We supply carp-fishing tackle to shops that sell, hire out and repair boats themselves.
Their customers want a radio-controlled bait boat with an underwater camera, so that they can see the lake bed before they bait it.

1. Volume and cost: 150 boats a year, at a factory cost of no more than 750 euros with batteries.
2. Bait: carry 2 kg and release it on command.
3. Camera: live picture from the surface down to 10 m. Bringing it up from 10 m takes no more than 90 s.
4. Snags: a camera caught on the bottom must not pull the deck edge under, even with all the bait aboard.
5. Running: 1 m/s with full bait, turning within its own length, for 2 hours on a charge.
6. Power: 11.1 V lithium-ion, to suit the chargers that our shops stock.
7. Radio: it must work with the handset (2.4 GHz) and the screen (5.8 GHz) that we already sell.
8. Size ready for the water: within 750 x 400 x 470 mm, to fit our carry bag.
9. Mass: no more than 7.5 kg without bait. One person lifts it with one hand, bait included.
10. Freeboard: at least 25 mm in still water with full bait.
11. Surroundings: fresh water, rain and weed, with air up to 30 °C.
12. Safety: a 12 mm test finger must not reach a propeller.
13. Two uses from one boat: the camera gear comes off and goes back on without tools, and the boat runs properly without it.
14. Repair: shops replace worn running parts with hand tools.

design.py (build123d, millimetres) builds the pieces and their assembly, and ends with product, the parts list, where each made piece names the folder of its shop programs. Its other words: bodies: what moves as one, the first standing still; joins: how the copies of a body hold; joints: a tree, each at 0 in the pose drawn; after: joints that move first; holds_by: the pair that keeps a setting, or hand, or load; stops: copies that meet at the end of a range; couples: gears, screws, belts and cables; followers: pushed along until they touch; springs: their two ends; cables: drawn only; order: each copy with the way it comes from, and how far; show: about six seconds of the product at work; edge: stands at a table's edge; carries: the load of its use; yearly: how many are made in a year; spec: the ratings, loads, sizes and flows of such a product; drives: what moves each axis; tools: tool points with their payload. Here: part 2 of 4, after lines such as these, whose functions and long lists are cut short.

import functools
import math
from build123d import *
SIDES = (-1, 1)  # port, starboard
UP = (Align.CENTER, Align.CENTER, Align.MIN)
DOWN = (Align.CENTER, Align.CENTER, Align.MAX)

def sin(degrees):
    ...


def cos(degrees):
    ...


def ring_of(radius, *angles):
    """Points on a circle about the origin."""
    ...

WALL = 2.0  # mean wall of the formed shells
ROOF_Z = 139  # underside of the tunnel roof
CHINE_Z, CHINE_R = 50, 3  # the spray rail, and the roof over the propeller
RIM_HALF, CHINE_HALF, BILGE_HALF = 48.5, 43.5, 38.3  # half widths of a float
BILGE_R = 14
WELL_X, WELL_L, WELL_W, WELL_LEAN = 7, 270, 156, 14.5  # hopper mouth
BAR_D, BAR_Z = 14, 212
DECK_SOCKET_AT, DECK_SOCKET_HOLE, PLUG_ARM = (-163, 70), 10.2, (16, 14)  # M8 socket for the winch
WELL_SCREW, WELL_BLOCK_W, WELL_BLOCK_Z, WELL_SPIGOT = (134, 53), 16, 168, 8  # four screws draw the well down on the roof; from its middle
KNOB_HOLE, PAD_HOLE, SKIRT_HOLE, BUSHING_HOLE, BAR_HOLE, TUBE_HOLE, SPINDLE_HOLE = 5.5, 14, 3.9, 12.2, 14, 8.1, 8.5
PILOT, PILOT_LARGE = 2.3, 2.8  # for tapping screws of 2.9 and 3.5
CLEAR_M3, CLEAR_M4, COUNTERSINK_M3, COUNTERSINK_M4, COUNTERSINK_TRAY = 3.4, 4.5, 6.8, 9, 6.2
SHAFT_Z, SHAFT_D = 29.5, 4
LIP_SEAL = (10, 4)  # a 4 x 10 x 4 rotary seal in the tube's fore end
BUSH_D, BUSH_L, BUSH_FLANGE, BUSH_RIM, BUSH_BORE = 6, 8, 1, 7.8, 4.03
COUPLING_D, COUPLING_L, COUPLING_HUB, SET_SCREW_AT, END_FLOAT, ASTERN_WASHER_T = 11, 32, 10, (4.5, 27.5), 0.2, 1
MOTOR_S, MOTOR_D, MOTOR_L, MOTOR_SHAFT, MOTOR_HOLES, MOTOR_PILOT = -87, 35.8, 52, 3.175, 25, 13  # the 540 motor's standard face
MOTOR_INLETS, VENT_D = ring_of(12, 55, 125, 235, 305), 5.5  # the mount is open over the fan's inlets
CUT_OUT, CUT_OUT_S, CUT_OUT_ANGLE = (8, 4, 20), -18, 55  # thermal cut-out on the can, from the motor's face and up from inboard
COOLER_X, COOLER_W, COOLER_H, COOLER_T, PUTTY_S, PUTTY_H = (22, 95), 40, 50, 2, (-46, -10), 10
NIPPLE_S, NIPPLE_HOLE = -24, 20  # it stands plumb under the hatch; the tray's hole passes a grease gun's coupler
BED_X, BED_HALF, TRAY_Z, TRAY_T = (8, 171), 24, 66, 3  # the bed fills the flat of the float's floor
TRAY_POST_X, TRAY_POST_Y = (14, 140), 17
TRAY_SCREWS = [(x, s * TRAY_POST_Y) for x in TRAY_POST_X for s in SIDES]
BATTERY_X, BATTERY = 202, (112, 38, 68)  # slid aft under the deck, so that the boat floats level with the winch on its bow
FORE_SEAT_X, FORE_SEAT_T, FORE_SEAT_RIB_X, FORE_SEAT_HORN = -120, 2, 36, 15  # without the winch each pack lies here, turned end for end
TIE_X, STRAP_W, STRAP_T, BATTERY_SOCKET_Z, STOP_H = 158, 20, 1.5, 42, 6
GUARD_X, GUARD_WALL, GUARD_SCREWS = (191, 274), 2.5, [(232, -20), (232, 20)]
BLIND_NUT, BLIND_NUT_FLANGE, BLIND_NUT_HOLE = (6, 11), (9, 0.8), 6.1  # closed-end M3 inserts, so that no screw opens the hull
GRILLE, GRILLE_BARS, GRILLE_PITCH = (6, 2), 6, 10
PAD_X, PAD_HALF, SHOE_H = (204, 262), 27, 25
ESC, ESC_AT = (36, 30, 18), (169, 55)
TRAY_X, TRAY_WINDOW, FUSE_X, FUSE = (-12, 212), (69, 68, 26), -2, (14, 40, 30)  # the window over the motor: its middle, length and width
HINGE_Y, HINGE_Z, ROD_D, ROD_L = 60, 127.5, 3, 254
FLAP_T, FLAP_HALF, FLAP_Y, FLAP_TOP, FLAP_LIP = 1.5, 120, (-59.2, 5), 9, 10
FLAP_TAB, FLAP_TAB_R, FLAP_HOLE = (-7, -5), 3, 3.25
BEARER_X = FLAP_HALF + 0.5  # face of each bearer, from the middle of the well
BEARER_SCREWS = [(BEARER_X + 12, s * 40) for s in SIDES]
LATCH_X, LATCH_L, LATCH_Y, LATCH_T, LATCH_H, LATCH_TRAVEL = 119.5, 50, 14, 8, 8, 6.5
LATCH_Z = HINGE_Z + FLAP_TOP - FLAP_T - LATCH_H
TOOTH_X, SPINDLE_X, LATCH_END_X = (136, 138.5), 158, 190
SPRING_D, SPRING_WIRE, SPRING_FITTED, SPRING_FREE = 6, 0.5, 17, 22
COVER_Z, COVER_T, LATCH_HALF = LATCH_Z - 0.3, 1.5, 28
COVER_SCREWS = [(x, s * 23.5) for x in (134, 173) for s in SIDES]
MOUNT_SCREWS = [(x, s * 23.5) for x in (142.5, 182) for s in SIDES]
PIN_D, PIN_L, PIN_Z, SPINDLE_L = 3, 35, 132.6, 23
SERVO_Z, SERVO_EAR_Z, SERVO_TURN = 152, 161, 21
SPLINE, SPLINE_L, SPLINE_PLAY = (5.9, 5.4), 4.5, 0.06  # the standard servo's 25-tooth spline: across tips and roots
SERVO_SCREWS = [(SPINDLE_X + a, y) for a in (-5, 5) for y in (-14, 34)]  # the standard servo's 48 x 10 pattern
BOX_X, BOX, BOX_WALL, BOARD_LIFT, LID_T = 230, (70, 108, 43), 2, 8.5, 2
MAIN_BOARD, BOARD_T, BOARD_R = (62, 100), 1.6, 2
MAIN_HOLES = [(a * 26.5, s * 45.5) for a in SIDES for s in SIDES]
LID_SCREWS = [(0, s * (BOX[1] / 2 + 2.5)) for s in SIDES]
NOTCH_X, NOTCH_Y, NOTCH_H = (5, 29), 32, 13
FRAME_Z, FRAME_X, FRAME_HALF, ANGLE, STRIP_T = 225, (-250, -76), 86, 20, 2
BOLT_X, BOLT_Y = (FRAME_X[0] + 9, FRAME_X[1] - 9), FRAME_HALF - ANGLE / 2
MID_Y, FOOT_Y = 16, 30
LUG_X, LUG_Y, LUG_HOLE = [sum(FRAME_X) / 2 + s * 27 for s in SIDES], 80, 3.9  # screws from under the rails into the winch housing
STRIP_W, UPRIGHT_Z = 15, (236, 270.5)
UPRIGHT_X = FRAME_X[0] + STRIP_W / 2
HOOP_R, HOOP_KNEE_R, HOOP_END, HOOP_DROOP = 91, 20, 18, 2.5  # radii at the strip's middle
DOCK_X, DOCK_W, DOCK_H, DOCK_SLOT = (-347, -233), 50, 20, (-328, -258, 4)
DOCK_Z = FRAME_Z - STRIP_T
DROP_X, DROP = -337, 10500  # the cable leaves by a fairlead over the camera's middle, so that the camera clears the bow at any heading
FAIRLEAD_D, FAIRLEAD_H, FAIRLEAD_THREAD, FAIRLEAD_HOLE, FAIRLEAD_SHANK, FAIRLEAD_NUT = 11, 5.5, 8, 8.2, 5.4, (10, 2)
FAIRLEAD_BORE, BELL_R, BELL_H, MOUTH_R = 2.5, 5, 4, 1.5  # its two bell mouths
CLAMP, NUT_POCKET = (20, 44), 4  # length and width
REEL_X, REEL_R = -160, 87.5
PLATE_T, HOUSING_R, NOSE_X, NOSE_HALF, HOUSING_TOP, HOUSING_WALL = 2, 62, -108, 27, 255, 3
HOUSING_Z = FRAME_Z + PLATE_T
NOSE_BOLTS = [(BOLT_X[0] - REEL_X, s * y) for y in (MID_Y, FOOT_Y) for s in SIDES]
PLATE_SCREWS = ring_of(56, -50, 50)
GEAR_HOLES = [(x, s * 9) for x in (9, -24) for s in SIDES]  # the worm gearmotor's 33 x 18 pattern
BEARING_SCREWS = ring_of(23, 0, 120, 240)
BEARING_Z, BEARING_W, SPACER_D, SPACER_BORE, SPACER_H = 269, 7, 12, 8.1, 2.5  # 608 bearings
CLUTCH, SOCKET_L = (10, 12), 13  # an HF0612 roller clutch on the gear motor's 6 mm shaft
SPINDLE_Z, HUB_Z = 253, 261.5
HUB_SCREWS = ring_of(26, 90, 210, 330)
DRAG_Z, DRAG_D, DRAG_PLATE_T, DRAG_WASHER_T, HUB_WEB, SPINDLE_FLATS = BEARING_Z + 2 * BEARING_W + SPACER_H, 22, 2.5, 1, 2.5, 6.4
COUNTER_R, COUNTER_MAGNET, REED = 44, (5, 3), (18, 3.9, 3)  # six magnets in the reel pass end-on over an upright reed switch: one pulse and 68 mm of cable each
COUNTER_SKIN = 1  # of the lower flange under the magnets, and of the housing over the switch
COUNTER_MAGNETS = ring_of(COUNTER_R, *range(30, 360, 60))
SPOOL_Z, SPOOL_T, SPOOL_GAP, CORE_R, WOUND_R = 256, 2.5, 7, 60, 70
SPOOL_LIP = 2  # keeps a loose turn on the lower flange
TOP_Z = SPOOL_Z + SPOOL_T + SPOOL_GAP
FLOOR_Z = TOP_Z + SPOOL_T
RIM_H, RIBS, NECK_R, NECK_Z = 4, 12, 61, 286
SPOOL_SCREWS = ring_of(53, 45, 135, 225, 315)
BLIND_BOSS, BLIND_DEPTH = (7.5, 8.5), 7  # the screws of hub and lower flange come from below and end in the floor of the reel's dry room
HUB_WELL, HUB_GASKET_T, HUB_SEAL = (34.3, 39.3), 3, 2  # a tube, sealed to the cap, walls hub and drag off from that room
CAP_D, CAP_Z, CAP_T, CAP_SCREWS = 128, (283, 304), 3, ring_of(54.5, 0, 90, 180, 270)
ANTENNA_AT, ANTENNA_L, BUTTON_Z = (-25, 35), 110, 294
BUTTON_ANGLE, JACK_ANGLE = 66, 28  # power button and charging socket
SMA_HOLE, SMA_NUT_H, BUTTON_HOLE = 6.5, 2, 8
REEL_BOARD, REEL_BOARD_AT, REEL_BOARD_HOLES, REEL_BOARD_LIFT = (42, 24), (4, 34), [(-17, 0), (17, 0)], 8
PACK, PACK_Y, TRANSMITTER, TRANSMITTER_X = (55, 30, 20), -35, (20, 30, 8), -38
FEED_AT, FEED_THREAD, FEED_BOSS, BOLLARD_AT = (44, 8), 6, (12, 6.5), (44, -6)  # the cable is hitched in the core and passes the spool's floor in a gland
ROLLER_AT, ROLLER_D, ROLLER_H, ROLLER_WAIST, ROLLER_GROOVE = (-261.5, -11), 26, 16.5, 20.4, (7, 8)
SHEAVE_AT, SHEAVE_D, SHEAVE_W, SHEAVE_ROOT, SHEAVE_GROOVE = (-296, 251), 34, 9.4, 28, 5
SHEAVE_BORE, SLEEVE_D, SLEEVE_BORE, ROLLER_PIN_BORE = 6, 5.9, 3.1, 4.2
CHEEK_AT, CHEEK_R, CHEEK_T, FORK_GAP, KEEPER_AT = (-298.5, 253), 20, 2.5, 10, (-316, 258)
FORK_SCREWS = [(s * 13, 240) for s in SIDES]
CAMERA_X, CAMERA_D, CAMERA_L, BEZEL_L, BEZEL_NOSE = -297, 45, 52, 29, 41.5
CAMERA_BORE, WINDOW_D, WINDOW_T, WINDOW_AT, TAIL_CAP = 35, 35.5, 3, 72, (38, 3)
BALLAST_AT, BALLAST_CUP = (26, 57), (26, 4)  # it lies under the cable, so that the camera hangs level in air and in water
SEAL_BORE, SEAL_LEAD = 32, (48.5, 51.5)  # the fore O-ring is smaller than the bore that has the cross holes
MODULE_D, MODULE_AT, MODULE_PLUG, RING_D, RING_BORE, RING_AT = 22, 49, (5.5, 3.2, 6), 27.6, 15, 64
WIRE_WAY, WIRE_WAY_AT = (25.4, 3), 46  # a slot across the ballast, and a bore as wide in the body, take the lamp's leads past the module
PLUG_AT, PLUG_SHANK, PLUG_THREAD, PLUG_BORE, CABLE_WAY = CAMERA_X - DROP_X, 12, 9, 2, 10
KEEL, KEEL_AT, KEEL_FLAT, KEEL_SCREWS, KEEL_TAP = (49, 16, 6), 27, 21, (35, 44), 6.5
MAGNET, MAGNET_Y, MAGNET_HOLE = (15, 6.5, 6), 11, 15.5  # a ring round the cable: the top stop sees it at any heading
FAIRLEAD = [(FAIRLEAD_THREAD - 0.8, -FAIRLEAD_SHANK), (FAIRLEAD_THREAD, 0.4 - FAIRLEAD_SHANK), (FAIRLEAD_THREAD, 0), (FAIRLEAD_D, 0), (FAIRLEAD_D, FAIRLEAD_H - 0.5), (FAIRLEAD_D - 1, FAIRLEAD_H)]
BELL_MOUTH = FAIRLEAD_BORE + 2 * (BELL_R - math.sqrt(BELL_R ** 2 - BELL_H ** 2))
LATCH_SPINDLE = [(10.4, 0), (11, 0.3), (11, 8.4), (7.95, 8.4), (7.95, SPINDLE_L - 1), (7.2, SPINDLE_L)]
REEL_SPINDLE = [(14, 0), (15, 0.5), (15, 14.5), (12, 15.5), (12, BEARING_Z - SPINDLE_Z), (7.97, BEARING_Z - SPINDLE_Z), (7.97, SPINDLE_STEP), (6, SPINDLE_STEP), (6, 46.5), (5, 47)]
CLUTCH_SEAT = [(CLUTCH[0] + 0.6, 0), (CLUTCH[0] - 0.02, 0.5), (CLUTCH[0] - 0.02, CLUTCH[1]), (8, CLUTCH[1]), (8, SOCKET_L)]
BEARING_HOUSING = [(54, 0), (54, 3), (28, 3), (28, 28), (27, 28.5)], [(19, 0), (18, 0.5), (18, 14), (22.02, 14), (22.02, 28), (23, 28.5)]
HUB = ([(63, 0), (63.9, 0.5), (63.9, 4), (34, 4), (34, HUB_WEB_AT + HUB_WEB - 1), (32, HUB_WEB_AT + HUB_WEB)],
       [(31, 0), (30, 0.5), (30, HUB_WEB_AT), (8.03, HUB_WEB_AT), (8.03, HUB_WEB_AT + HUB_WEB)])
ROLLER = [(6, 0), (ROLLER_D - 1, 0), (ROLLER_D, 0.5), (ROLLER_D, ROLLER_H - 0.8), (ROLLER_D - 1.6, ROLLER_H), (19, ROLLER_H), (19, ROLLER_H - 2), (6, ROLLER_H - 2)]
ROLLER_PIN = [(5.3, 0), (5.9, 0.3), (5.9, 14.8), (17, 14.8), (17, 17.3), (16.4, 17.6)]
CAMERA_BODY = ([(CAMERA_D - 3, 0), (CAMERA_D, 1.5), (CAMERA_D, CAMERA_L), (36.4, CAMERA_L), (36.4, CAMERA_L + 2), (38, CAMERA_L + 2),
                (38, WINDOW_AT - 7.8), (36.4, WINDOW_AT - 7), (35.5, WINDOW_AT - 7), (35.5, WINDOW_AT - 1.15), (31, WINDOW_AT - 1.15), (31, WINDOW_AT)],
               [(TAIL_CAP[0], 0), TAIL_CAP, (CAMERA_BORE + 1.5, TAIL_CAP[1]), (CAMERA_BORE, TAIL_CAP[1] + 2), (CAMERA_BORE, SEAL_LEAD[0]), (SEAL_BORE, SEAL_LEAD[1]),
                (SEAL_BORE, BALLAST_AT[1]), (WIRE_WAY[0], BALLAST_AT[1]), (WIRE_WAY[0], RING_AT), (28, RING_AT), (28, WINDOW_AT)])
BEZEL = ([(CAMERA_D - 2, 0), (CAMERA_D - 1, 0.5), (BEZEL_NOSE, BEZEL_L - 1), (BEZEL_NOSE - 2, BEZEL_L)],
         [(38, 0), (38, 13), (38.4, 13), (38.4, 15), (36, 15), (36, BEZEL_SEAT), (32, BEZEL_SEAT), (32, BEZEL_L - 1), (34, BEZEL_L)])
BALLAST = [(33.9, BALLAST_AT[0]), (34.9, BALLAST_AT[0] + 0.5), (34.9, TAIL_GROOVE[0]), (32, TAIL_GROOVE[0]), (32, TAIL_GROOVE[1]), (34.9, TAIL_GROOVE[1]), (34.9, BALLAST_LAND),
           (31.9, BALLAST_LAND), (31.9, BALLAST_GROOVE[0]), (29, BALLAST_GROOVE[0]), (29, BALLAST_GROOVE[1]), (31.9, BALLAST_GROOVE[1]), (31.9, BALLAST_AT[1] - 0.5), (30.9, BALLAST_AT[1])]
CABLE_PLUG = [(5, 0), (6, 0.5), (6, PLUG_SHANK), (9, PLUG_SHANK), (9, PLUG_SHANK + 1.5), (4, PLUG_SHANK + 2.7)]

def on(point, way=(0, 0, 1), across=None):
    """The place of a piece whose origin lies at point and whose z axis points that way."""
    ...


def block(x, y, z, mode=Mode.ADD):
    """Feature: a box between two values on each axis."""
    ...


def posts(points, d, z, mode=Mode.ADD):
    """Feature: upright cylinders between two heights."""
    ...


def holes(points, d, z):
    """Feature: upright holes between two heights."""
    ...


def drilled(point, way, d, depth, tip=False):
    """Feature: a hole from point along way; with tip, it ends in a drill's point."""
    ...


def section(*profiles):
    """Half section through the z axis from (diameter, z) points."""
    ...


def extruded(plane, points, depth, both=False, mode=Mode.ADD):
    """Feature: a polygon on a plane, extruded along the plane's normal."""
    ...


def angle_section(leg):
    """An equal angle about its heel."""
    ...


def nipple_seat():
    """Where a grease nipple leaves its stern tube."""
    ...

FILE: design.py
def make_guard():
    """A cage against weed and fingers that carries on the keel's lines."""
    half, length = BILGE_HALF - 1, GUARD_X[1] - GUARD_X[0]
    with BuildPart() as guard:
        with BuildSketch(Plane.YZ.offset(GUARD_X[0])) as ring:
            Polygon((-half + 1, 1), (half - 1, 1), (half + 1, CHINE_Z), (-half - 1, CHINE_Z), align=None)
            fillet(ring.vertices().group_by(Axis.Y)[0], BILGE_R)
            fillet(ring.vertices().group_by(Axis.Y)[-1], GUARD_WALL + 0.5)
            offset(amount=-GUARD_WALL, mode=Mode.SUBTRACT)
        extrude(amount=length)
        with BuildSketch():
            with Locations((sum(GUARD_X) / 2, 0)):
                with GridLocations(0, 10, 1, 5):
                    SlotOverall(length - 12, 7)
        extrude(amount=8, mode=Mode.SUBTRACT)
        with BuildSketch(Plane.XZ):  # inlets ahead of the propeller
            with Locations((GUARD_X[0] + 16, 27)):
                with GridLocations(0, 9, 1, 4):
                    SlotOverall(24, 6)
        extrude(amount=half + 2, both=True, mode=Mode.SUBTRACT)
        with GridLocations(0, GRILLE_PITCH, 1, GRILLE_BARS):  # grille across the outlet
            block((GUARD_X[1] - GRILLE[0], GUARD_X[1]), (-GRILLE[1] / 2, GRILLE[1] / 2), (3, CHINE_Z - 1))
        holes(GUARD_SCREWS, CLEAR_M3, (CHINE_Z - GUARD_WALL, CHINE_Z))
        holes(GUARD_SCREWS, BLIND_NUT_FLANGE[0] + 0.4, (CHINE_Z - BLIND_NUT_FLANGE[1], CHINE_Z))
    return guard.part


def make_guard_pad():
    """Backs the guard's two blind nuts, which place it; on top it is the shoe that the battery slides into."""
    floor, sole, half = CHINE_Z + WALL, TRAY_Z + TRAY_T, BATTERY[1] / 2 + 0.5
    with BuildPart() as pad:
        with BuildSketch(Plane.XY.offset(floor)):
            with Locations((sum(PAD_X) / 2, 0)):
                RectangleRounded(PAD_X[1] - PAD_X[0], 2 * PAD_HALF, 5)
        extrude(amount=sole - floor)
        block((TRAY_X[1] + 4, PAD_X[1]), (-half - 3, half + 3), (sole, sole + SHOE_H))
        block((PAD_X[0], BATTERY_X + BATTERY[0] / 2), (-half, half), (sole, sole + SHOE_H), Mode.SUBTRACT)
        block((PAD_X[0], TRAY_X[1] + 0.5), (-PAD_HALF, PAD_HALF), (TRAY_Z, sole), Mode.SUBTRACT)  # ledge for the tray
        holes(GUARD_SCREWS, BLIND_NUT_HOLE + 0.1, (floor, CHINE_Z + BLIND_NUT[1]))
    return pad.part


def tray_outline():
    with BuildSketch() as outline:
        with Locations((sum(TRAY_X) / 2, 0)):
            RectangleRounded(TRAY_X[1] - TRAY_X[0], 2 * PAD_HALF, 6)
        with Locations(*[(TIE_X, s * (BATTERY[1] + STRAP_T) / 2) for s in SIDES]):
            Rectangle(STRAP_W + 2, STRAP_T + 1, mode=Mode.SUBTRACT)
        with Locations((nipple_seat().X, 0)):
            Circle(NIPPLE_HOLE / 2, mode=Mode.SUBTRACT)
        with Locations((TRAY_WINDOW[0], 0)):
            RectangleRounded(*TRAY_WINDOW[1:], 8, mode=Mode.SUBTRACT)
    return outline.sketch


def make_battery_tray():
    with BuildPart() as tray:
        extrude(tray_outline(), TRAY_T)
        with Locations(*[(x, y, TRAY_T) for x, y in TRAY_SCREWS[:2]]):
            CounterSinkHole(CLEAR_M3 / 2, COUNTERSINK_TRAY / 2, TRAY_T, 90)
        holes(TRAY_SCREWS[2:], CLEAR_M3, (0, TRAY_T))
    return tray.part


def make_battery_stop():
    """The pack rides up its ramp and drops behind it."""
    face = BATTERY_X - BATTERY[0] / 2 - 0.5
    with BuildPart() as stop:
        extruded(Plane.XZ, [(face, 0), (face, STOP_H), (face - 11, STOP_H), (face - 26, 1), (face - 26, 0)], TRAY_POST_Y + 6, both=True)
        with Locations(*[(x, y, STOP_H) for x, y in TRAY_SCREWS[2:]]):
            CounterSinkHole(CLEAR_M3 / 2, COUNTERSINK_TRAY / 2, STOP_H, 90)
    return stop.part


def make_fore_seat():
    """A web and two ribs on the float's floor, whose horns hold a pack on every side."""
    sole, t = TRAY_Z + TRAY_T, FORE_SEAT_T
    end, half, top = BATTERY[0] / 2 + 0.5, BATTERY[1] / 2 + 0.5, sole + FORE_SEAT_HORN

    def cradle(inner, horn):
        side = [(inner + horn, WALL), (inner + horn, top), (inner + 1.5, top), (inner, top - 3), (inner, sole)]
        return [(s * u, z) for s in SIDES for u, z in side[::-s]]

    def window(width, apex):
        return [(-width / 2, 10), (width / 2, 10), (width / 2, apex - 0.6 * width), (0, apex), (-width / 2, apex - 0.6 * width)]

    with BuildPart() as seat:
        extruded(Plane.XZ, cradle(end, 6), t / 2, both=True)
        extruded(Plane.XZ, window(48, sole - 16), t, both=True, mode=Mode.SUBTRACT)
        block((-STRAP_W / 2 - 0.5, STRAP_W / 2 + 0.5), (-t, t), (sole - 9, sole - 6), Mode.SUBTRACT)  # for the strap
        block((-end, end), (-5, 5), (WALL, WALL + 1.5))
        for s in SIDES:
            rib = Plane.YZ.offset(s * FORE_SEAT_RIB_X)
            extruded(rib, cradle(half, 4), t / 2, both=True)
            block((s * (FORE_SEAT_RIB_X - 6), s * (FORE_SEAT_RIB_X + 6)), (-half - 4, half + 4), (WALL, WALL + 1.5))
            for k in SIDES:
                extruded(rib, [(u + k * 9.5, z) for u, z in window(13, sole - 8)], t, both=True, mode=Mode.SUBTRACT)
    return seat.part


# ---------------------------------------------------------------- hopper gear
def make_flap():
    """The starboard flap about its hinge: a folded plate with a lip and two eyes."""
    t, end = FLAP_T, FLAP_HALF - 2 * FLAP_T
    with BuildPart() as flap:
        with BuildSketch(Plane.YZ):
            Polygon((FLAP_Y[1], FLAP_TOP), (FLAP_Y[0], FLAP_TOP), (FLAP_Y[0], FLAP_TOP - FLAP_LIP), (FLAP_Y[0] + t, FLAP_TOP - FLAP_LIP),
                    (FLAP_Y[0] + t, FLAP_TOP - t), (FLAP_Y[1], FLAP_TOP - t), align=None)
            fillet(vertices().sort_by_distance((FLAP_Y[0] + t, FLAP_TOP - t))[0], t)
            fillet(vertices().sort_by_distance((FLAP_Y[0], FLAP_TOP))[0], 2 * t)
        extrude(amount=end, both=True)
        for s in SIDES:
            with BuildSketch(Plane.XZ.offset(-FLAP_Y[1])):
                with BuildLine():
                    TangentArc((s * end, FLAP_TOP), (s * FLAP_HALF, FLAP_TOP - 2 * t), tangent=(s, 0))
                    TangentArc((s * end, FLAP_TOP - t), (s * (FLAP_HALF - t), FLAP_TOP - 2 * t), tangent=(s, 0))
                    Polyline((s * FLAP_HALF, FLAP_TOP - 2 * t), (s * FLAP_HALF, FLAP_TAB[1]), (s * (FLAP_HALF - t), FLAP_TAB[1]), (s * (FLAP_HALF - t), FLAP_TOP - 2 * t))
                    Line((s * end, FLAP_TOP), (s * end, FLAP_TOP - t))
                make_face()
            extrude(amount=FLAP_Y[1] - FLAP_TAB[0], dir=(0, -1, 0))
        fillet(edges().filter_by(Axis.X).group_by(Axis.Z)[0], FLAP_TAB_R)
        drilled((-FLAP_HALF, 0, 0), (1, 0, 0), FLAP_HOLE, 2 * FLAP_HALF)
    return flap.part


def make_hinge_rod():
    with BuildPart() as rod:
        Cylinder(ROD_D / 2, ROD_L, rotation=(0, 90, 0))
        chamfer(edges().filter_by(GeomType.CIRCLE), 0.5)
    return rod.part


def bearer(x, depth):
    """Feature: a cross bar from its face at x, with the rods' sockets, the stops of the shut and the open flaps, and ears for the well's screws."""
    plate = HINGE_Y - FLAP_TOP + FLAP_T
    block((x, x + depth), (-HINGE_Y - 6, HINGE_Y + 6), (COVER_Z, ROOF_Z))
    block((x - 7, x), (-24, 24), (HINGE_Z + FLAP_TOP + 0.5, ROOF_Z))
    for s in SIDES:
        block((x, x + 9), (s * plate, s * (HINGE_Y + 6)), (HINGE_Z - 15, ROOF_Z))
        block((x - 9, x), (s * plate, s * (plate + 6)), (HINGE_Z - 15, HINGE_Z - 9))
        screw = x + WELL_SCREW[0] - BEARER_X
        block((x, screw + 6), (s * (WELL_SCREW[1] - 7), s * (WELL_SCREW[1] + 7)), (COVER_Z, ROOF_Z))
        holes([(screw, s * WELL_SCREW[1])], SKIRT_HOLE, (COVER_Z, ROOF_Z))
        drilled((x, s * HINGE_Y, HINGE_Z), (1, 0, 0), ROD_D + 0.3, ROD_L / 2 - BEARER_X + 0.3)
        with Locations(on((x, s * HINGE_Y, HINGE_Z), (1, 0, 0))):  # lead-in
            Cone(ROD_D / 2 + 1.5, ROD_D / 2, 1.5, align=UP, mode=Mode.SUBTRACT)


def make_fore_bearer():
    with BuildPart() as piece:
        bearer(BEARER_X, 17)
        holes(BEARER_SCREWS, PILOT, (ROOF_Z - 10, ROOF_Z))
    return piece.part


def make_latch_housing():
    face, roof = WELL_X + BEARER_X, LATCH_Z + LATCH_H + 0.3
    with BuildPart() as housing:
        bearer(face, 9)
        block((face, LATCH_END_X), (-LATCH_HALF, LATCH_HALF), (COVER_Z, ROOF_Z))
        for s in SIDES:
            channel = (s * LATCH_Y - LATCH_T / 2 - 0.3, s * LATCH_Y + LATCH_T / 2 + 0.3)
            block((face, LATCH_X + LATCH_L + SPRING_FITTED), channel, (COVER_Z, roof), Mode.SUBTRACT)
            block(TOOTH_X, channel, (roof - 2.5, roof))  # ends the latch's travel both ways
        block((SPINDLE_X - 9, SPINDLE_X + 9), (-PIN_L / 2 - 1.5, PIN_L / 2 + 1.5), (COVER_Z, roof), Mode.SUBTRACT)
        holes([(SPINDLE_X, 0)], 8.3, (COVER_Z, ROOF_Z))
        holes(COVER_SCREWS, PILOT, (COVER_Z, COVER_Z + 9.5))
        holes(MOUNT_SCREWS, PILOT, (ROOF_Z - 9, ROOF_Z))
    return housing.part


def make_latch():
    """A bolt with a slanted nose, a notch for the housing's tooth and one for the spindle's pin."""
    tooth, pin = [x - LATCH_X for x in (TOOTH_X[0] - LATCH_TRAVEL, TOOTH_X[1])], SPINDLE_X + PIN_D / 2 - LATCH_X
    with BuildPart() as latch:
        with BuildSketch():
            Polygon((0, LATCH_H), (0, LATCH_H - 1), (5.5, 0), (LATCH_L, 0), (LATCH_L, LATCH_H), align=None)
            for start, end, depth in ((*tooth, 2.5), (pin - 16.5, pin, 4.2)):
                with Locations((start, LATCH_H)):
                    Rectangle(end - start, depth, align=(Align.MIN, Align.MAX), mode=Mode.SUBTRACT)
        extrude(amount=LATCH_T)
    return latch.part


def make_latch_spring():
    with BuildPart() as spring:
        Cylinder(SPRING_D / 2, SPRING_FITTED, align=UP)
        Cylinder(SPRING_D / 2 - SPRING_WIRE, SPRING_FITTED, align=UP, mode=Mode.SUBTRACT)
    return spring.part


def make_latch_cover():
    with BuildPart() as cover:
        with BuildSketch():
            with Locations(((WELL_X + BEARER_X + LATCH_END_X) / 2, 0)):
                RectangleRounded(LATCH_END_X - WELL_X - BEARER_X, 2 * LATCH_HALF + 2, 2)
            with Locations(*COVER_SCREWS):
                Circle(CLEAR_M3 / 2, mode=Mode.SUBTRACT)
        extrude(amount=COVER_T)
    return cover.part


def spline(play=0.0):
    return [ring_of((SPLINE[k % 2] + play) / 2, k * 7.2)[0] for k in range(50)]


def make_latch_spindle():
    with BuildPart() as spindle:
        revolve(section([(0, 0)], LATCH_SPINDLE, [(0, SPINDLE_L)]))
        drilled((0, 0, SPINDLE_L), (0, 0, -1), SPLINE[1] + 0.1, SPLINE_L + 1.5, tip=True)
        extruded(Plane.XY.offset(SPINDLE_L - SPLINE_L), spline(SPLINE_PLAY), SPLINE_L, mode=Mode.SUBTRACT)
        drilled((0, -6, PIN_Z - COVER_Z), (0, 1, 0), PIN_D - 0.02, 12)
    return spindle.part


def make_servo_mount():
    floor = ROOF_Z + WALL
    with BuildPart() as mount:
        with BuildSketch(Plane.XY.offset(floor)):
            with Locations((162, 5)):
                RectangleRounded(49, 68, 4)
        extrude(amount=4)
        for y in {y for _, y in SERVO_SCREWS}:
            block((SPINDLE_X - 9, SPINDLE_X + 9), (y - 3.6, y + 3.6), (floor, SERVO_EAR_Z))
        holes(SERVO_SCREWS, PILOT, (SERVO_EAR_Z - 9, SERVO_EAR_Z))
        holes(MOUNT_SCREWS, CLEAR_M3, (floor, floor + 4))
        holes([(SPINDLE_X, 0)], 8.3, (floor, floor + 4))
        holes([(SPINDLE_X, 0)], 10.4, (floor, floor + 2))  # gland of a 7.5 x 1.5 O-ring
    return mount.part


# ---------------------------------------------------------------- electronics
def make_electronics_box():
    with BuildPart() as box:
        with BuildSketch():
            RectangleRounded(BOX[0], BOX[1], 4)
        extrude(amount=BOX[2])
        posts(LID_SCREWS, 7.5, (0, BOX[2]))
        with BuildSketch(Plane.XY.offset(BOX_WALL)):
            RectangleRounded(BOX[0] - 2 * BOX_WALL, BOX[1] - 2 * BOX_WALL, 2)
        extrude(amount=BOX[2], mode=Mode.SUBTRACT)
        posts(MAIN_HOLES, 7, (0, BOARD_LIFT))
        holes(MAIN_HOLES, PILOT, (0, BOARD_LIFT))
        holes(LID_SCREWS, PILOT, (BOX[2] - 9, BOX[2]))
        block(NOTCH_X, (-BOX[1], BOX[1]), (BOX[2] - NOTCH_H, BOX[2]), Mode.SUBTRACT)  # for the power leads
        block((-BOX[0], 0), (-NOTCH_Y, NOTCH_Y), (BOX[2] - NOTCH_H, BOX[2]), Mode.SUBTRACT)  # for the small leads
    return box.part


def make_box_lid():
    with BuildPart() as lid:
        with BuildSketch():
            RectangleRounded(BOX[0], BOX[1] + 14, 6)
            with Locations(*LID_SCREWS):
                Circle(CLEAR_M3 / 2, mode=Mode.SUBTRACT)
        extrude(amount=LID_T)
    return lid.part


def bare_board(size, screws):
    with BuildPart() as board:
        with BuildSketch():
            RectangleRounded(*size, BOARD_R)
            with Locations(*screws):
                Circle(1.6, mode=Mode.SUBTRACT)
        extrude(amount=BOARD_T)
    return board.part


def make_main_board():
    return bare_board(MAIN_BOARD, MAIN_HOLES)


def make_reel_board():
    return bare_board(REEL_BOARD, REEL_BOARD_HOLES)


def make_lamp_ring():
    with BuildPart() as board:
        with BuildSketch():
            Circle(RING_D / 2)
            Circle(RING_BORE / 2, mode=Mode.SUBTRACT)
        extrude(amount=BOARD_T)
    return board.part


# ---------------------------------------------------------------- winch frame
CROSS_HOLES = [(FRAME_X[1] + STRIP_T - BOLT_X[1], s * y) for y in (MID_Y, FOOT_Y, BOLT_Y) for s in SIDES]


def rail(side):
    """A side rail about its heel."""
    with BuildPart() as piece:
        extruded(Plane.YZ.offset(FRAME_X[0]), [(-side * y, z) for y, z in angle_section(ANGLE)], FRAME_X[1] - FRAME_X[0])
        holes([(x, side * (BOLT_Y - FRAME_HALF)) for x in BOLT_X], CLEAR_M4, (0, STRIP_T))
        holes([(x, side * (LUG_Y - FRAME_HALF)) for x in LUG_X], LUG_HOLE, (0, STRIP_T))
        drilled((UPRIGHT_X, 0, UPRIGHT_Z[0] - FRAME_Z), (0, -side, 0), CLEAR_M4, STRIP_T)
    return piece.part


def make_port_rail():
    return rail(-1)


def make_starboard_rail():
    return rail(1)


def make_cross_angle():
    with BuildPart() as angle:
        extruded(Plane.XZ, angle_section(ANGLE), FRAME_HALF, both=True)
        holes(CROSS_HOLES, CLEAR_M4, (0, STRIP_T))
    return angle.part


def make_upright():
    foot = FRAME_Z + STRIP_T
    with BuildPart() as upright:
        with BuildSketch():
            RectangleRounded(STRIP_W, UPRIGHT_Z[1] + STRIP_W / 2 - foot, 1, align=(Align.CENTER, Align.MIN))
            with Locations(*[(0, z - foot) for z in UPRIGHT_Z]):
                Circle(CLEAR_M4 / 2, mode=Mode.SUBTRACT)
        extrude(amount=STRIP_T)
    return upright.part


def hoop_legs():
    """How far the hoop's legs splay from its ends to the big bend, and their straight length."""
    along, across = REEL_X - FRAME_X[0] - HOOP_END, FRAME_HALF - STRIP_T / 2 + HOOP_KNEE_R
    reach = HOOP_R + HOOP_KNEE_R
    straight = math.sqrt(along ** 2 + across ** 2 - reach ** 2)
    return math.degrees(math.atan2(reach, straight) - math.atan2(across, along)), straight


def make_hoop():
    """The cable keeper, about the line of its two screws."""
    splay, straight = hoop_legs()
    with BuildPart() as hoop:
        with BuildSketch():
            with BuildLine() as middle:
                end = Line((-STRIP_W / 2, STRIP_T / 2 - FRAME_HALF), (HOOP_END - STRIP_W / 2, STRIP_T / 2 - FRAME_HALF))
                knee = JernArc(end @ 1, end % 1, HOOP_KNEE_R, -splay)
                leg = PolarLine(knee @ 1, straight, direction=knee % 1)
                JernArc(leg @ 1, leg % 1, HOOP_R, 90 + splay)
                mirror(about=Plane.XZ)
                offset(middle.wire(), STRIP_T / 2)
            make_face()
            split(bisect_by=Plane.YZ.offset(-STRIP_W / 2))
        extrude(amount=STRIP_W / 2, both=True)
        drilled((0, -FRAME_HALF - 1, 0), (0, 1, 0), CLEAR_M4, 2 * FRAME_HALF + 2)
    return hoop.part


def dock_slot():
    """The slot that takes the top stop's reed switch and its lead."""
    with BuildSketch() as slot:
        SlotCenterPoint((sum(DOCK_SLOT[:2]) / 2, 0), (DOCK_SLOT[0], 0), DOCK_SLOT[2])
    return slot.sketch

def make_dock():
    """An upturned channel. A camera that comes up within 45 degrees of ahead or astern seats in it; any other rests against its legs, clear of the deck."""
    with BuildPart() as dock:
        block(DOCK_X, (-DOCK_W / 2, DOCK_W / 2), (-DOCK_H, 0))
        block(DOCK_X, (STRIP_T - DOCK_W / 2, DOCK_W / 2 - STRIP_T), (-DOCK_H, -STRIP_T), Mode.SUBTRACT)
        extrude(dock_slot(), -STRIP_T, mode=Mode.SUBTRACT)
        holes([(BOLT_X[0], s * MID_Y) for s in SIDES], CLEAR_M4, (-STRIP_T, 0))
        holes([(DROP_X, 0)], FAIRLEAD_HOLE, (-STRIP_T, 0))
    return dock.part


def make_fairlead():
    """A hollow thumb screw: it leads the cable down through the dock, and clamps the stay's eye."""
    throat, (mouth, top), foot = FAIRLEAD_BORE / 2, (BELL_MOUTH / 2, FAIRLEAD_H), -FAIRLEAD_SHANK
    with BuildPart() as fairlead:
        with BuildSketch(Plane.XZ):
            with BuildLine():
                Polyline((throat + MOUTH_R, foot), *[(d / 2, z) for d, z in FAIRLEAD], (mouth, top))
                TangentArc((throat, top - BELL_H), (mouth, top), tangent=(0, 1))
                Line((throat, top - BELL_H), (throat, foot + MOUTH_R))
                TangentArc((throat, foot + MOUTH_R), (throat + MOUTH_R, foot), tangent=(0, -1))
            make_face()
        revolve()
    return fairlead.part


def clamp_half(height):
    """Half of the clamp on the carry bar, from the bar's axis up. Nuts in the upper half make studs of its screws."""
    with BuildPart() as half:
        with BuildSketch(Plane.XY.offset(0.5)):
            RectangleRounded(*CLAMP, 3)
        extrude(amount=height - 0.5)
        drilled((-CLAMP[0], 0, 0), (1, 0, 0), BAR_D, 2 * CLAMP[0])
        holes([(0, s * MID_Y) for s in SIDES], CLEAR_M4, (0, height))
        with BuildSketch():
            with Locations(*[(0, s * MID_Y) for s in SIDES]):
                RegularPolygon(3.65, 6, major_radius=False)
        extrude(amount=NUT_POCKET, mode=Mode.SUBTRACT)
    return half.part


def make_bar_clamp():
    return clamp_half(DOCK_Z - BAR_Z)


# ---------------------------------------------------------------- winch, about the reel's axis
def teardrop(inset=0.0):
    """Plan of the winch housing: a drum with a tapered nose."""
    reach = math.hypot(NOSE_X, NOSE_HALF)
    touch = math.degrees(math.atan2(NOSE_HALF, NOSE_X) - math.acos(HOUSING_R / reach))
    with BuildSketch() as plan:
        with BuildLine():
            a, b = ring_of(HOUSING_R, -touch, touch)
            ThreePointArc(a, (HOUSING_R, 0), b)
            Polyline(b, (NOSE_X, NOSE_HALF), (NOSE_X, -NOSE_HALF), a)
        make_face()
        fillet(vertices().group_by(Axis.X)[0], 6)
        if inset:
            offset(amount=-inset)
    return plan.sketch


LEAD_AT, REED_LEAD_AT = (DECK_SOCKET_AT[0] - REEL_X, 38), (DOCK_SLOT[1] - REEL_X, 0)
LUGS = [(x - REEL_X, s * LUG_Y) for x in LUG_X for s in SIDES]
ROLLER_ON_HOUSING = (ROLLER_AT[0] - REEL_X, ROLLER_AT[1])


def make_base_plate():
    with BuildPart() as plate:
        with BuildSketch():
            add(teardrop())
            RectangleRounded(FRAME_X[1] - REEL_X - 1, 2 * MID_Y + 16, 4, align=(Align.MIN, Align.CENTER))
            with Locations(*NOSE_BOLTS, *[(BOLT_X[1] - REEL_X, s * MID_Y) for s in SIDES]):
                Circle(CLEAR_M4 / 2, mode=Mode.SUBTRACT)
            with Locations(*PLATE_SCREWS):
                Circle(CLEAR_M3 / 2, mode=Mode.SUBTRACT)
            with Locations(LEAD_AT, REED_LEAD_AT):
                Circle(3.5, mode=Mode.SUBTRACT)
        extrude(amount=PLATE_T)
    return plate.part


def make_winch_housing():
    under = HOUSING_TOP - HOUSING_WALL
    with BuildPart() as housing:
        extrude(teardrop().moved(Pos(0, 0, HOUSING_Z)), HOUSING_TOP - HOUSING_Z, dir=(0, 0, 1))
        chamfer(edges().group_by(Axis.Z)[-1], 0.6)
        for x, y in LUGS:  # ribs that stand on the rails
            toe = FRAME_HALF - STRIP_T - 0.3
            rib = [(50, HOUSING_Z), (toe, HOUSING_Z), (toe, HOUSING_Z + 5), (HOUSING_R - 4, HOUSING_TOP), (50, HOUSING_TOP)]
            extruded(Plane.YZ.offset(x), [(math.copysign(u, y), z) for u, z in rib], 4, both=True)
        extrude(teardrop(2).moved(Pos(0, 0, HOUSING_Z)), under - HOUSING_Z, dir=(0, 0, 1), mode=Mode.SUBTRACT)
        posts(NOSE_BOLTS + PLATE_SCREWS, 10, (HOUSING_Z, under))
        posts(BEARING_SCREWS, 7, (under - 7, under))
        posts([ROLLER_ON_HOUSING], 11, (under - 9, under))
        block((COUNTER_R - 4, COUNTER_R + 4), (-4, 4), (under - 9, under))  # socket of the counter's reed switch
        block((COUNTER_R - REED[2] / 2 - 0.1, COUNTER_R + REED[2] / 2 + 0.1), (-REED[1] / 2 - 0.1, REED[1] / 2 + 0.1), (under - 9, HOUSING_TOP - COUNTER_SKIN), Mode.SUBTRACT)
        for y, z in FORK_SCREWS:
            block((NOSE_X + 1, NOSE_X + 8), (y - 3.5, y + 3.5), (z - 4, under))
            drilled((NOSE_X, y, z), (1, 0, 0), PILOT, 9)
        holes(NOSE_BOLTS, 5, (HOUSING_Z, HOUSING_Z + 10))  # M4 inserts
        holes([ROLLER_ON_HOUSING], 5, (under - 9, HOUSING_TOP))
        holes(PLATE_SCREWS, PILOT, (HOUSING_Z, HOUSING_Z + 9))
        holes(LUGS, PILOT_LARGE, (HOUSING_Z, under))
        holes(BEARING_SCREWS, PILOT, (under - 7, HOUSING_TOP))
        holes([(0, 0)], REEL_SPINDLE[1][0] + 1.5, (under, HOUSING_TOP))
        with Locations(*[(x, y, HOUSING_TOP) for x, y in GEAR_HOLES]):
            CounterSinkHole(CLEAR_M3 / 2, COUNTERSINK_M3 / 2, HOUSING_WALL, 90)
    return housing.part


def make_reel_spindle():  # its two flats turn the drag plates
    top = REEL_SPINDLE[-1][1]
    with BuildPart() as spindle:
        revolve(section([(0, SOCKET_L)], CLUTCH_SEAT[::-1], REEL_SPINDLE, [(0, top)]))
        for s in SIDES:
            block((-4, 4), (s * SPINDLE_FLATS / 2, s * 5), (DRAG_Z - 0.5 - SPINDLE_Z, top), Mode.SUBTRACT)
    return spindle.part


def make_drag_plate():
    with BuildPart() as plate:
        with BuildSketch():
            Circle(DRAG_D / 2)
            with BuildSketch(mode=Mode.SUBTRACT):
                Circle(4.1)
                Rectangle(10, SPINDLE_FLATS + 0.2, mode=Mode.INTERSECT)
        extrude(amount=DRAG_PLATE_T)
    return plate.part


def make_bearing_housing():
    with BuildPart() as housing:
        revolve(section(BEARING_HOUSING[0], BEARING_HOUSING[1][::-1]))
        holes(BEARING_SCREWS, CLEAR_M3, (0, 3))
    return housing.part


def make_bearing_spacer():
    with BuildPart() as spacer:
        Cylinder(SPACER_D / 2, SPACER_H, align=UP)
        holes([(0, 0)], SPACER_BORE, (0, SPACER_H))
    return spacer.part


def make_reel_hub():  # its web lies between the drag washers
    with BuildPart() as hub:
        revolve(section(HUB[0], HUB[1][::-1]))
        with Locations(*[on((x, y, 0), (0, 0, -1)) for x, y in HUB_SCREWS]):
            CounterSinkHole(CLEAR_M3 / 2, COUNTERSINK_TRAY / 2, 4, 90)
    return hub.part


def make_lower_flange():
    floor = SPOOL_Z + SPOOL_T
    with BuildPart() as flange:
        revolve(section([(64.2, SPOOL_Z), (2 * REEL_R, SPOOL_Z), (2 * REEL_R, floor + SPOOL_LIP - 0.6), (2 * REEL_R - 1.2, floor + SPOOL_LIP),
                         (2 * REEL_R - 3, floor + SPOOL_LIP), (2 * REEL_R - 5, floor), (2 * CORE_R, floor), (2 * CORE_R, TOP_Z),
                         (2 * CORE_R - 6, TOP_Z), (2 * CORE_R - 6, floor), (68, floor), (68, TOP_Z), (64.2, TOP_Z)]))
        block((CORE_R - 6, CORE_R + 1), (-5.5, 5.5), (floor, TOP_Z), Mode.SUBTRACT)  # the cable's way into the core, between round cheeks
        posts(ring_of(CORE_R - 3.1, -5.5, 5.5), 6, (SPOOL_Z, TOP_Z))
        posts(SPOOL_SCREWS, 9, (SPOOL_Z, TOP_Z))
        with Locations(*[on((x, y, SPOOL_Z), (0, 0, -1)) for x, y in SPOOL_SCREWS]):
            CounterSinkHole(CLEAR_M3 / 2, COUNTERSINK_TRAY / 2, TOP_Z - SPOOL_Z, 90)
        posts([BOLLARD_AT], 8, (SPOOL_Z, TOP_Z))
        posts(COUNTER_MAGNETS, COUNTER_MAGNET[0] + 4, (SPOOL_Z, SPOOL_Z + COUNTER_SKIN + COUNTER_MAGNET[1]))
        holes(COUNTER_MAGNETS, COUNTER_MAGNET[0] + 0.2, (SPOOL_Z + COUNTER_SKIN, TOP_Z))
    return flange.part


REEL_BOARD_SCREWS = [(REEL_BOARD_AT[0] + x, REEL_BOARD_AT[1] + y) for x, y in REEL_BOARD_HOLES]


def make_upper_flange():
    """The ribbed flange, with the neck that holds the transmitter and its battery. Only the cable's gland passes its floor."""
    under_cap = CAP_Z[1] - CAP_T
    with BuildPart() as flange:
        revolve(section([(HUB_WELL[0] + 1, TOP_Z), (2 * REEL_R - 2, TOP_Z), (2 * REEL_R, TOP_Z + 1), (2 * REEL_R, FLOOR_Z + RIM_H - 0.6),
                         (2 * REEL_R - 1.2, FLOOR_Z + RIM_H), (2 * REEL_R - 8, FLOOR_Z + RIM_H), (2 * REEL_R - 8, FLOOR_Z),
                         (2 * NECK_R, FLOOR_Z), (2 * NECK_R, NECK_Z), (2 * NECK_R - 5, NECK_Z), (2 * NECK_R - 5, FLOOR_Z),
                         (HUB_WELL[1], FLOOR_Z), (HUB_WELL[1], under_cap - HUB_SEAL), (HUB_WELL[0], under_cap - HUB_SEAL), (HUB_WELL[0], TOP_Z + 0.5)]))
        with BuildSketch(Plane.XY.offset(FLOOR_Z)):
            with PolarLocations((NECK_R + REEL_R - 3) / 2, RIBS):
                Rectangle(REEL_R - NECK_R - 1, 2)
        extrude(amount=RIM_H - 0.5)
        posts(CAP_SCREWS, 7.5, (FLOOR_Z, under_cap))
        with PolarLocations(NECK_R - 3, len(CAP_SCREWS)):
            block((-2, 2), (-2, 2), (FLOOR_Z, NECK_Z))
        holes(CAP_SCREWS, 4, (under_cap - 7, under_cap))  # M3 inserts
        posts(REEL_BOARD_SCREWS, 6.5, (FLOOR_Z, FLOOR_Z + REEL_BOARD_LIFT))
        holes(REEL_BOARD_SCREWS, PILOT, (FLOOR_Z - 0.5, FLOOR_Z + REEL_BOARD_LIFT))
        for s in SIDES:  # rails under the battery
            block((s * 10, s * 22), (PACK_Y - 13, PACK_Y + 13), (FLOOR_Z, FLOOR_Z + 3))
        posts(HUB_SCREWS + SPOOL_SCREWS, BLIND_BOSS[0], (TOP_Z, TOP_Z + BLIND_BOSS[1]))
        holes(HUB_SCREWS + SPOOL_SCREWS, PILOT, (TOP_Z, TOP_Z + BLIND_DEPTH))
        posts([FEED_AT], FEED_BOSS[0], (TOP_Z, TOP_Z + FEED_BOSS[1]))
        holes([FEED_AT], FEED_THREAD + 1, (TOP_Z, TOP_Z + FEED_BOSS[1]))  # M6 insert for the gland
    return flange.part


def make_hub_gasket():
    with BuildPart() as gasket:
        with BuildSketch():
            Circle(HUB_WELL[1] / 2 + 0.5)
            Circle(HUB_WELL[0] / 2 - 0.5, mode=Mode.SUBTRACT)
        extrude(amount=HUB_GASKET_T)
    return gasket.part


def make_cap_gasket():
    with BuildPart() as gasket:
        with BuildSketch():
            Circle(NECK_R)
            Circle(NECK_R - 2.5, mode=Mode.SUBTRACT)
        extrude(amount=1.5)
    return gasket.part


CAP_H = CAP_Z[1] - CAP_Z[0]
CAP_BORE = [(2 * NECK_R + 1.4, 0), (2 * NECK_R + 0.4, 0.5), (2 * NECK_R + 0.4, NECK_Z + 1 - CAP_Z[0]), (117, NECK_Z + 1 - CAP_Z[0]), (117, CAP_H - CAP_T), (0, CAP_H - CAP_T)]
CAP_EDGE_R = 1.5


def make_cap():
    with BuildPart() as cap:
        revolve(section([(0, CAP_H), (CAP_D, CAP_H), (CAP_D, 0.5), (CAP_D - 1, 0)], CAP_BORE))
        fillet(edges().group_by(Axis.Z)[-1], CAP_EDGE_R)
        with Locations(*[(x, y, CAP_H) for x, y in CAP_SCREWS]):
            CounterSinkHole(CLEAR_M3 / 2, COUNTERSINK_M3 / 2, CAP_T, 90)
        holes([ANTENNA_AT], SMA_HOLE, (CAP_H - CAP_T, CAP_H))  # SMA bulkhead socket
        for angle in (BUTTON_ANGLE, JACK_ANGLE):
            drilled((0, 0, BUTTON_Z - CAP_Z[0]), (cos(angle), sin(angle), 0), BUTTON_HOLE, CAP_D)
    return cap.part


def make_roller():
    with BuildPart() as roller:
        revolve(section(ROLLER))
        with Locations((0, 0, ROLLER_GROOVE[0])):
            Torus((ROLLER_WAIST + ROLLER_GROOVE[1]) / 2, ROLLER_GROOVE[1] / 2, mode=Mode.SUBTRACT)
    return roller.part


def make_roller_pin():
    top = ROLLER_PIN[-1][1]
    with BuildPart() as pin:
        revolve(section([(0, 0)], ROLLER_PIN, [(0, top)]))
        with Locations((0, 0, top)):
            CounterSinkHole(ROLLER_PIN_BORE / 2, COUNTERSINK_M4 / 2, top, 90)
    return pin.part


def make_sheave():
    with BuildPart() as sheave:
        Cylinder(SHEAVE_D / 2, SHEAVE_W, align=UP)
        chamfer(edges().filter_by(GeomType.CIRCLE), 0.4)
        with BuildSketch(Plane.XZ):
            with Locations((SHEAVE_ROOT / 2 + SHEAVE_GROOVE, SHEAVE_W / 2)):
                SlotOverall(2 * SHEAVE_GROOVE, SHEAVE_GROOVE)
        revolve(mode=Mode.SUBTRACT)
        holes([(0, 0)], SHEAVE_BORE, (0, SHEAVE_W))
    return sheave.part


def make_sheave_sleeve():
    with BuildPart() as sleeve:
        Cylinder(SLEEVE_D / 2, FORK_GAP, align=UP)
        chamfer(edges().filter_by(GeomType.CIRCLE), 0.3)
        holes([(0, 0)], SLEEVE_BORE, (0, FORK_GAP))
    return sleeve.part


def make_sheave_fork():
    nose, outer = REEL_X + NOSE_X, FORK_GAP / 2 + CHEEK_T
    with BuildPart() as fork:
        with BuildSketch(Plane.XZ):
            with Locations(CHEEK_AT):
                Circle(CHEEK_R)
            with Locations(KEEPER_AT):
                Circle(4)
            Polygon((-282, 243), (-274, 231), (nose, 229), (nose, HOUSING_TOP), (-274, HOUSING_TOP), (-281, 267), (-292, 269), align=None)
        extrude(amount=outer, both=True)
        block((-330, -276), (-FORK_GAP / 2, FORK_GAP / 2), (220, 280), Mode.SUBTRACT)
        block((nose - 3, nose), (-17, 17), (229, HOUSING_TOP))
        for s in SIDES:  # stiffening ribs
            extruded(Plane.XY.offset(HOUSING_TOP - 2), [(SHEAVE_AT[0] + 5, s * outer), (nose, s * outer), (nose, s * 17), (nose - 3, s * 17)], 2)
        for x, z in (SHEAVE_AT, KEEPER_AT):
            drilled((x, -outer, z), (0, 1, 0), 3.2, 2 * outer)
        for y, z in FORK_SCREWS:
            drilled((nose, y, z), (-1, 0, 0), CLEAR_M3, 3)
    return fork.part


# ---------------------------------------------------------------- camera: z forward, y up
def make_camera_body():
    with BuildPart() as body:
        revolve(section(CAMERA_BODY[0], CAMERA_BODY[1][::-1]))
        block((-10, 10), (-KEEL_FLAT, -CAMERA_D), (0, CAMERA_L), Mode.SUBTRACT)
        drilled((0, 0, PLUG_AT), (0, 1, 0), MAGNET_HOLE, CAMERA_D)
        for z in KEEL_SCREWS:
            drilled((0, 0, z), (0, -1, 0), CLEAR_M3, CAMERA_D)
    return body.part


def make_bezel():
    with BuildPart() as bezel:
        revolve(section(BEZEL[0], BEZEL[1][::-1]))
    return bezel.part


def make_window():
    with BuildPart() as window:
        Cylinder(WINDOW_D / 2, WINDOW_T, align=UP)
    return window.part


def make_tail_cap():
    with BuildPart() as cap:
        Cylinder(TAIL_CAP[0] / 2 - 0.15, TAIL_CAP[1], align=UP)
    return cap.part


def make_ballast():  # carries the module, seals the camera and trims it to hang under the cable
    back, front = BALLAST_AT
    with BuildPart() as ballast:
        revolve(section([(0, back)], BALLAST, [(0, front)]))
        drilled((0, 0, back), (0, 0, 1), *BALLAST_CUP)
        drilled((0, 0, front), (0, 0, -1), MODULE_D + 0.1, front - MODULE_AT)
        drilled((0, 0, front), (0, 0, -1), CABLE_WAY, front - PLUG_AT + 2, tip=True)
        with BuildSketch(Plane.XY.offset(WIRE_WAY_AT)):
            SlotOverall(*WIRE_WAY)
        extrude(amount=front - WIRE_WAY_AT, mode=Mode.SUBTRACT)
        block((-CAMERA_BORE, CAMERA_BORE), (MAGNET_Y, CAMERA_BORE), (PLUG_AT - 8, PLUG_AT + 8), Mode.SUBTRACT)  # the magnet's seat
        drilled((0, 0, PLUG_AT), (0, 1, 0), 6, CAMERA_BORE)
        for z in KEEL_SCREWS:
            drilled((0, -SEAL_BORE / 2, z), (0, 1, 0), 3, KEEL_TAP)
            drilled((0, -SEAL_BORE / 2, z), (0, 1, 0), 2.5, KEEL_TAP + 2, tip=True)
    return ballast.part


def make_cable_plug():  # the cable is knotted under it and potted in its bore; it is screwed in with thread sealant
    with BuildPart() as plug:
        revolve(section(CABLE_PLUG, [(PLUG_BORE, CABLE_PLUG[-1][1]), (PLUG_BORE, 0)]))
    return plug.part


def make_keel():
    with BuildPart() as keel:
        with BuildSketch():
            RectangleRounded(KEEL[1], KEEL[0], 5)
        extrude(amount=KEEL[2])
        with Locations(*[(0, KEEL_AT - z, KEEL[2]) for z in KEEL_SCREWS]):
            CounterSinkHole(CLEAR_M3 / 2, COUNTERSINK_M3 / 2, KEEL[2], 90)
    return keel.part


# ---------------------------------------------------------------- standard parts
def shank(d, length):
    return [(0, -length), (0.8 * d, -length), (d, 0.12 * d - length)]


def cross_recess(top, size):
    for turn in (0, 90):
        with Locations(Pos(0, 0, top) * Rot(0, 0, turn)):
            Box(size, size / 5, size / 2.6, align=DOWN, mode=Mode.SUBTRACT)


def hexagon(across, z, mode=Mode.ADD):
    with BuildSketch(Plane.XY.offset(min(z))) as flats:
        RegularPolygon(across / 2, 6, major_radius=False)
    extrude(flats.sketch, abs(z[1] - z[0]), mode=mode)


@functools.cache
def pan_screw(d, length):
    """ISO 7045, or a tapping screw for d of 2.9 and 3.5."""
    head, high = {2.9: (5.5, 2.4), 3: (5.6, 2.4), 3.5: (6.6, 2.9), 4: (8, 3.1)}[d]
    tip = shank(d, length) if d in (3, 4) else [(0, -length), (0.2 * d, -length), (d, 0.8 * d - length)]
    with BuildPart() as screw:
        revolve(section(tip, [(d, 0), (head, 0), (head, high), (0, high)]))
        fillet(edges().group_by(Axis.Z)[-1], 0.55 * high)
        cross_recess(high, d)
    return screw.part


@functools.cache
def countersunk_screw(d, length):
    with BuildPart() as screw:
        revolve(section(shank(d, length), [(d, -0.62 * d), (2.24 * d, 0), (0, 0)]))
        hexagon(d / 2 + 0.5, (-0.4 * d, 0), Mode.SUBTRACT)
    return screw.part


def chipboard_screw(d, length):
    with BuildPart() as screw:
        revolve(section([(0, -length), (0.07 * d, -length), (d, 1.2 * d - length), (d, -d / 2), (2 * d, 0), (0, 0)]))
        cross_recess(0, d)
    return screw.part


@functools.cache
def set_screw(d, length):
    with BuildPart() as screw:
        revolve(section(shank(d, length), [(d, 0), (0, 0)]))
        hexagon(d / 2, (-0.39 * length, 0), Mode.SUBTRACT)
    return screw.part


@functools.cache
def nut(d):
    """Hexagon nuts; those of 6 and 10 are thin."""
    across, high = {3: (5.5, 2.4), 4: (7, 3.2), 6: (10, 3), 10: (13, 2.5)}[d]
    with BuildPart() as piece:
        hexagon(across, (0, high))
        holes([(0, 0)], d, (0, high))
    return piece.part


@functools.cache
def lock_nut(d):
    """ISO 10511, with its nylon collar."""
    high, full, collar = {3: (2.4, 4, 5.2), 4: (3.2, 5, 6.6)}[d]
    with BuildPart() as piece:
        add(nut(d))
        revolve(section([(d, high), (collar, high), (0.85 * collar, full), (d, full)]))
    return piece.part


def wing_nut():
    with BuildPart() as piece:
        Cone(4, 3.2, 5.2, align=UP)
        for s in SIDES:
            extruded(Plane.XZ, [(s * 3, 1.9), (s * 10, 9.2), (s * 6.8, 10.4), (s * 3, 5.2)], 0.8, both=True)
        holes([(0, 0)], 4, (0, 5.2))
    return piece.part


@functools.cache
def ring(bore, outside, z0, z1):
    """A washer, an insert or a bearing's ring."""
    with BuildPart() as piece:
        posts([(0, 0)], outside, (z0, z1))
        holes([(0, 0)], bore, (z0, z1))
    return piece.part


def o_ring(bore, cord):
    with BuildPart() as piece:
        Torus((bore + cord) / 2, cord / 2)
    return piece.part


def round_part(*profile):
    with BuildPart() as piece:
        revolve(section(profile))
    return piece.part


def led():
    with BuildPart() as lamp:
        revolve(section([(0, 0), (5.8, 0), (5.8, 1), (5, 1), (5, 8.6), (0, 8.6)]))
        fillet(edges().group_by(Axis.Z)[-1], 2.45)
        for s in SIDES:
            block((s * 1, s * 1.5), (-0.25, 0.25), (-4, 0))
    return lamp.part


def grommet(bore, hole, panel):
    return round_part((bore, -1.5), (hole + 3, -1.5), (hole + 3, 0), (hole, 0), (hole, panel), (hole + 3, panel), (hole + 3, panel + 1.5), (bore, panel + 1.5))


def grease_nipple():
    with BuildPart() as piece:
        revolve(section([(0, -3.5), (5, -3.5), (5, 3), (4, 3), (4, 7), (6.4, 8.5), (5, 11), (0, 11)]))
        hexagon(7, (1, 5))
    return piece.part


def lip_seal():
    """Its lip faces the water."""
    d, width = LIP_SEAL
    return round_part((4.6, 0), (d, 0), (d, width), (d - 2, width), (d - 2, 1.2), (5.8, 1.2), (5.6, 3.4), (4.6, 3.4), (SHAFT_D - 0.1, 2.6))


def blind_nut():
    (d, length), (flange, thick) = BLIND_NUT, BLIND_NUT_FLANGE
    return round_part((3, -thick), (flange, -thick), (flange, 0), (d, 0), (d, length - thick), (0, length - thick), (0, length - 3), (3, length - 3))


def module(size, radius=2.0):
    """A battery or an electronic unit in its sleeve."""
    with BuildPart() as unit:
        Box(*size, align=UP)
        fillet(edges().filter_by(Axis.Z), radius)
    return unit.part


def battery_pack():
    """Twelve 18650 cells, with an XT30 socket and a pull loop at the fore end."""
    with BuildPart() as pack:
        add(module(BATTERY, 9))
        with BuildSketch(Plane.XZ):
            with Locations((-BATTERY[0] / 2, BATTERY[2] - 10)):
                SlotOverall(52, 20)
                SlotOverall(50, 18, mode=Mode.SUBTRACT)
        extrude(amount=8, both=True)
        with Locations((-BATTERY[0] / 2, 0, BATTERY_SOCKET_Z)):
            block((-8, 0), (-5.1, 5.1), (-2.6, 2.6))
            block((-8, -3), (-4.3, 4.3), (-1.8, 1.8), Mode.SUBTRACT)
    return pack.part


def battery_plug():
    """XT30 plug, about the socket's mouth."""
    with BuildPart() as plug:
        block((-8, 0), (-5.1, 5.1), (-2.6, 2.6))
        block((0, 4.8), (-4.32, 4.32), (-1.82, 1.82))
        for s in SIDES:  # the two poles
            drilled((-8, s * 2.5, 0), (1, 0, 0), 2.7, 13)
    return plug.part


def speed_controller():
    with BuildPart() as unit:
        add(module(ESC))
        with Locations((0, 0, ESC[2])):
            with GridLocations(0, 4, 1, 6):
                Box(ESC[0], 2, 5, align=DOWN, mode=Mode.SUBTRACT)
    return unit.part


def motor_case():
    with BuildPart() as case:
        revolve(section([(3.3, 3.5), (MOTOR_PILOT, 3.5), (MOTOR_PILOT, 0), (MOTOR_D - 2, 0), (MOTOR_D, -1), (MOTOR_D, -MOTOR_L),
                         (MOTOR_PILOT, -MOTOR_L), (MOTOR_PILOT, -MOTOR_L - 4), (3.3, -MOTOR_L - 4)]))
        holes([(s * MOTOR_HOLES / 2, 0) for s in SIDES], 3, (-5, 0))
        for s in SIDES:
            block((s * 13, s * 13.6), (-2, 2), (-MOTOR_L - 5, -MOTOR_L))
            block((-7, 7), (s * 14, s * 20), (-MOTOR_L + 6, -MOTOR_L + 12), Mode.SUBTRACT)  # the fan's outlets
        holes(MOTOR_INLETS, 4.5, (-5, 0))  # its inlets
    return case.part


def cut_out():
    """A thermal cut-out with its bed of heat-conducting adhesive, about the motor's face."""
    with BuildPart() as unit:
        block((0, MOTOR_D / 2 + CUT_OUT[1]), (-CUT_OUT[0] / 2, CUT_OUT[0] / 2), (CUT_OUT_S - CUT_OUT[2], CUT_OUT_S))
        holes([(0, 0)], MOTOR_D + 0.04, (-MOTOR_L, 0))
    return unit.part


def motor_putty():
    """What fills the wedges between the can and one leg of the cooler, about the motor's face."""
    with BuildPart() as putty:
        block((0, COOLER_W / 2 - COOLER_T), (-PUTTY_H / 2, PUTTY_H / 2), PUTTY_S)
        holes([(0, 0)], MOTOR_D, PUTTY_S)
    return putty.part


def shaft_coupling():
    """Two cardan joints in line: it takes up 0.5 mm of offset and 5 degrees. They are drawn as one"""
    with BuildPart() as coupling:
        posts([(0, 0)], COUPLING_D - 2, (0, COUPLING_L))
        for z, bore, screw in zip((0, COUPLING_L - COUPLING_HUB), (MOTOR_SHAFT + 0.02, BUSH_BORE), SET_SCREW_AT):
            posts([(0, 0)], COUPLING_D, (z, z + COUPLING_HUB))
            holes([(0, 0)], bore, (z, z + COUPLING_HUB))
            drilled((0, 0, screw), (0, 1, 0), 3, COUPLING_D)
    return coupling.part


def motor_rotor():
    with BuildPart() as rotor:
        posts([(0, 0)], MOTOR_SHAFT, (-MOTOR_L - 4, 13.7))
        block((-2, 2), (MOTOR_SHAFT / 2 - 0.4, 2), (5, 14), Mode.SUBTRACT)
    return rotor.part


def propeller(hand):
    """Three blades of 40 diameter and 32 pitch on an M4 hub."""
    with BuildPart() as blade:
        for radius, chord in ((3, 7), (8, 11), (13, 14), (17, 11), (19.6, 4)):
            twist = math.degrees(math.atan2(32, 2 * math.pi * radius))
            with BuildSketch(Plane((radius, 0, 7), x_dir=(0, cos(twist), hand * sin(twist)), z_dir=(1, 0, 0))):
                SlotOverall(chord, 1.8 - radius / 20)
        loft()
    with BuildPart() as screw:
        revolve(section([(0, 0), (8, 0), (9, 2), (9, 12), (6, 17), (0, 20)]))
        with PolarLocations(0, 3):
            add(blade.part)
        holes([(0, 0)], 4, (0, 13))
    return screw.part
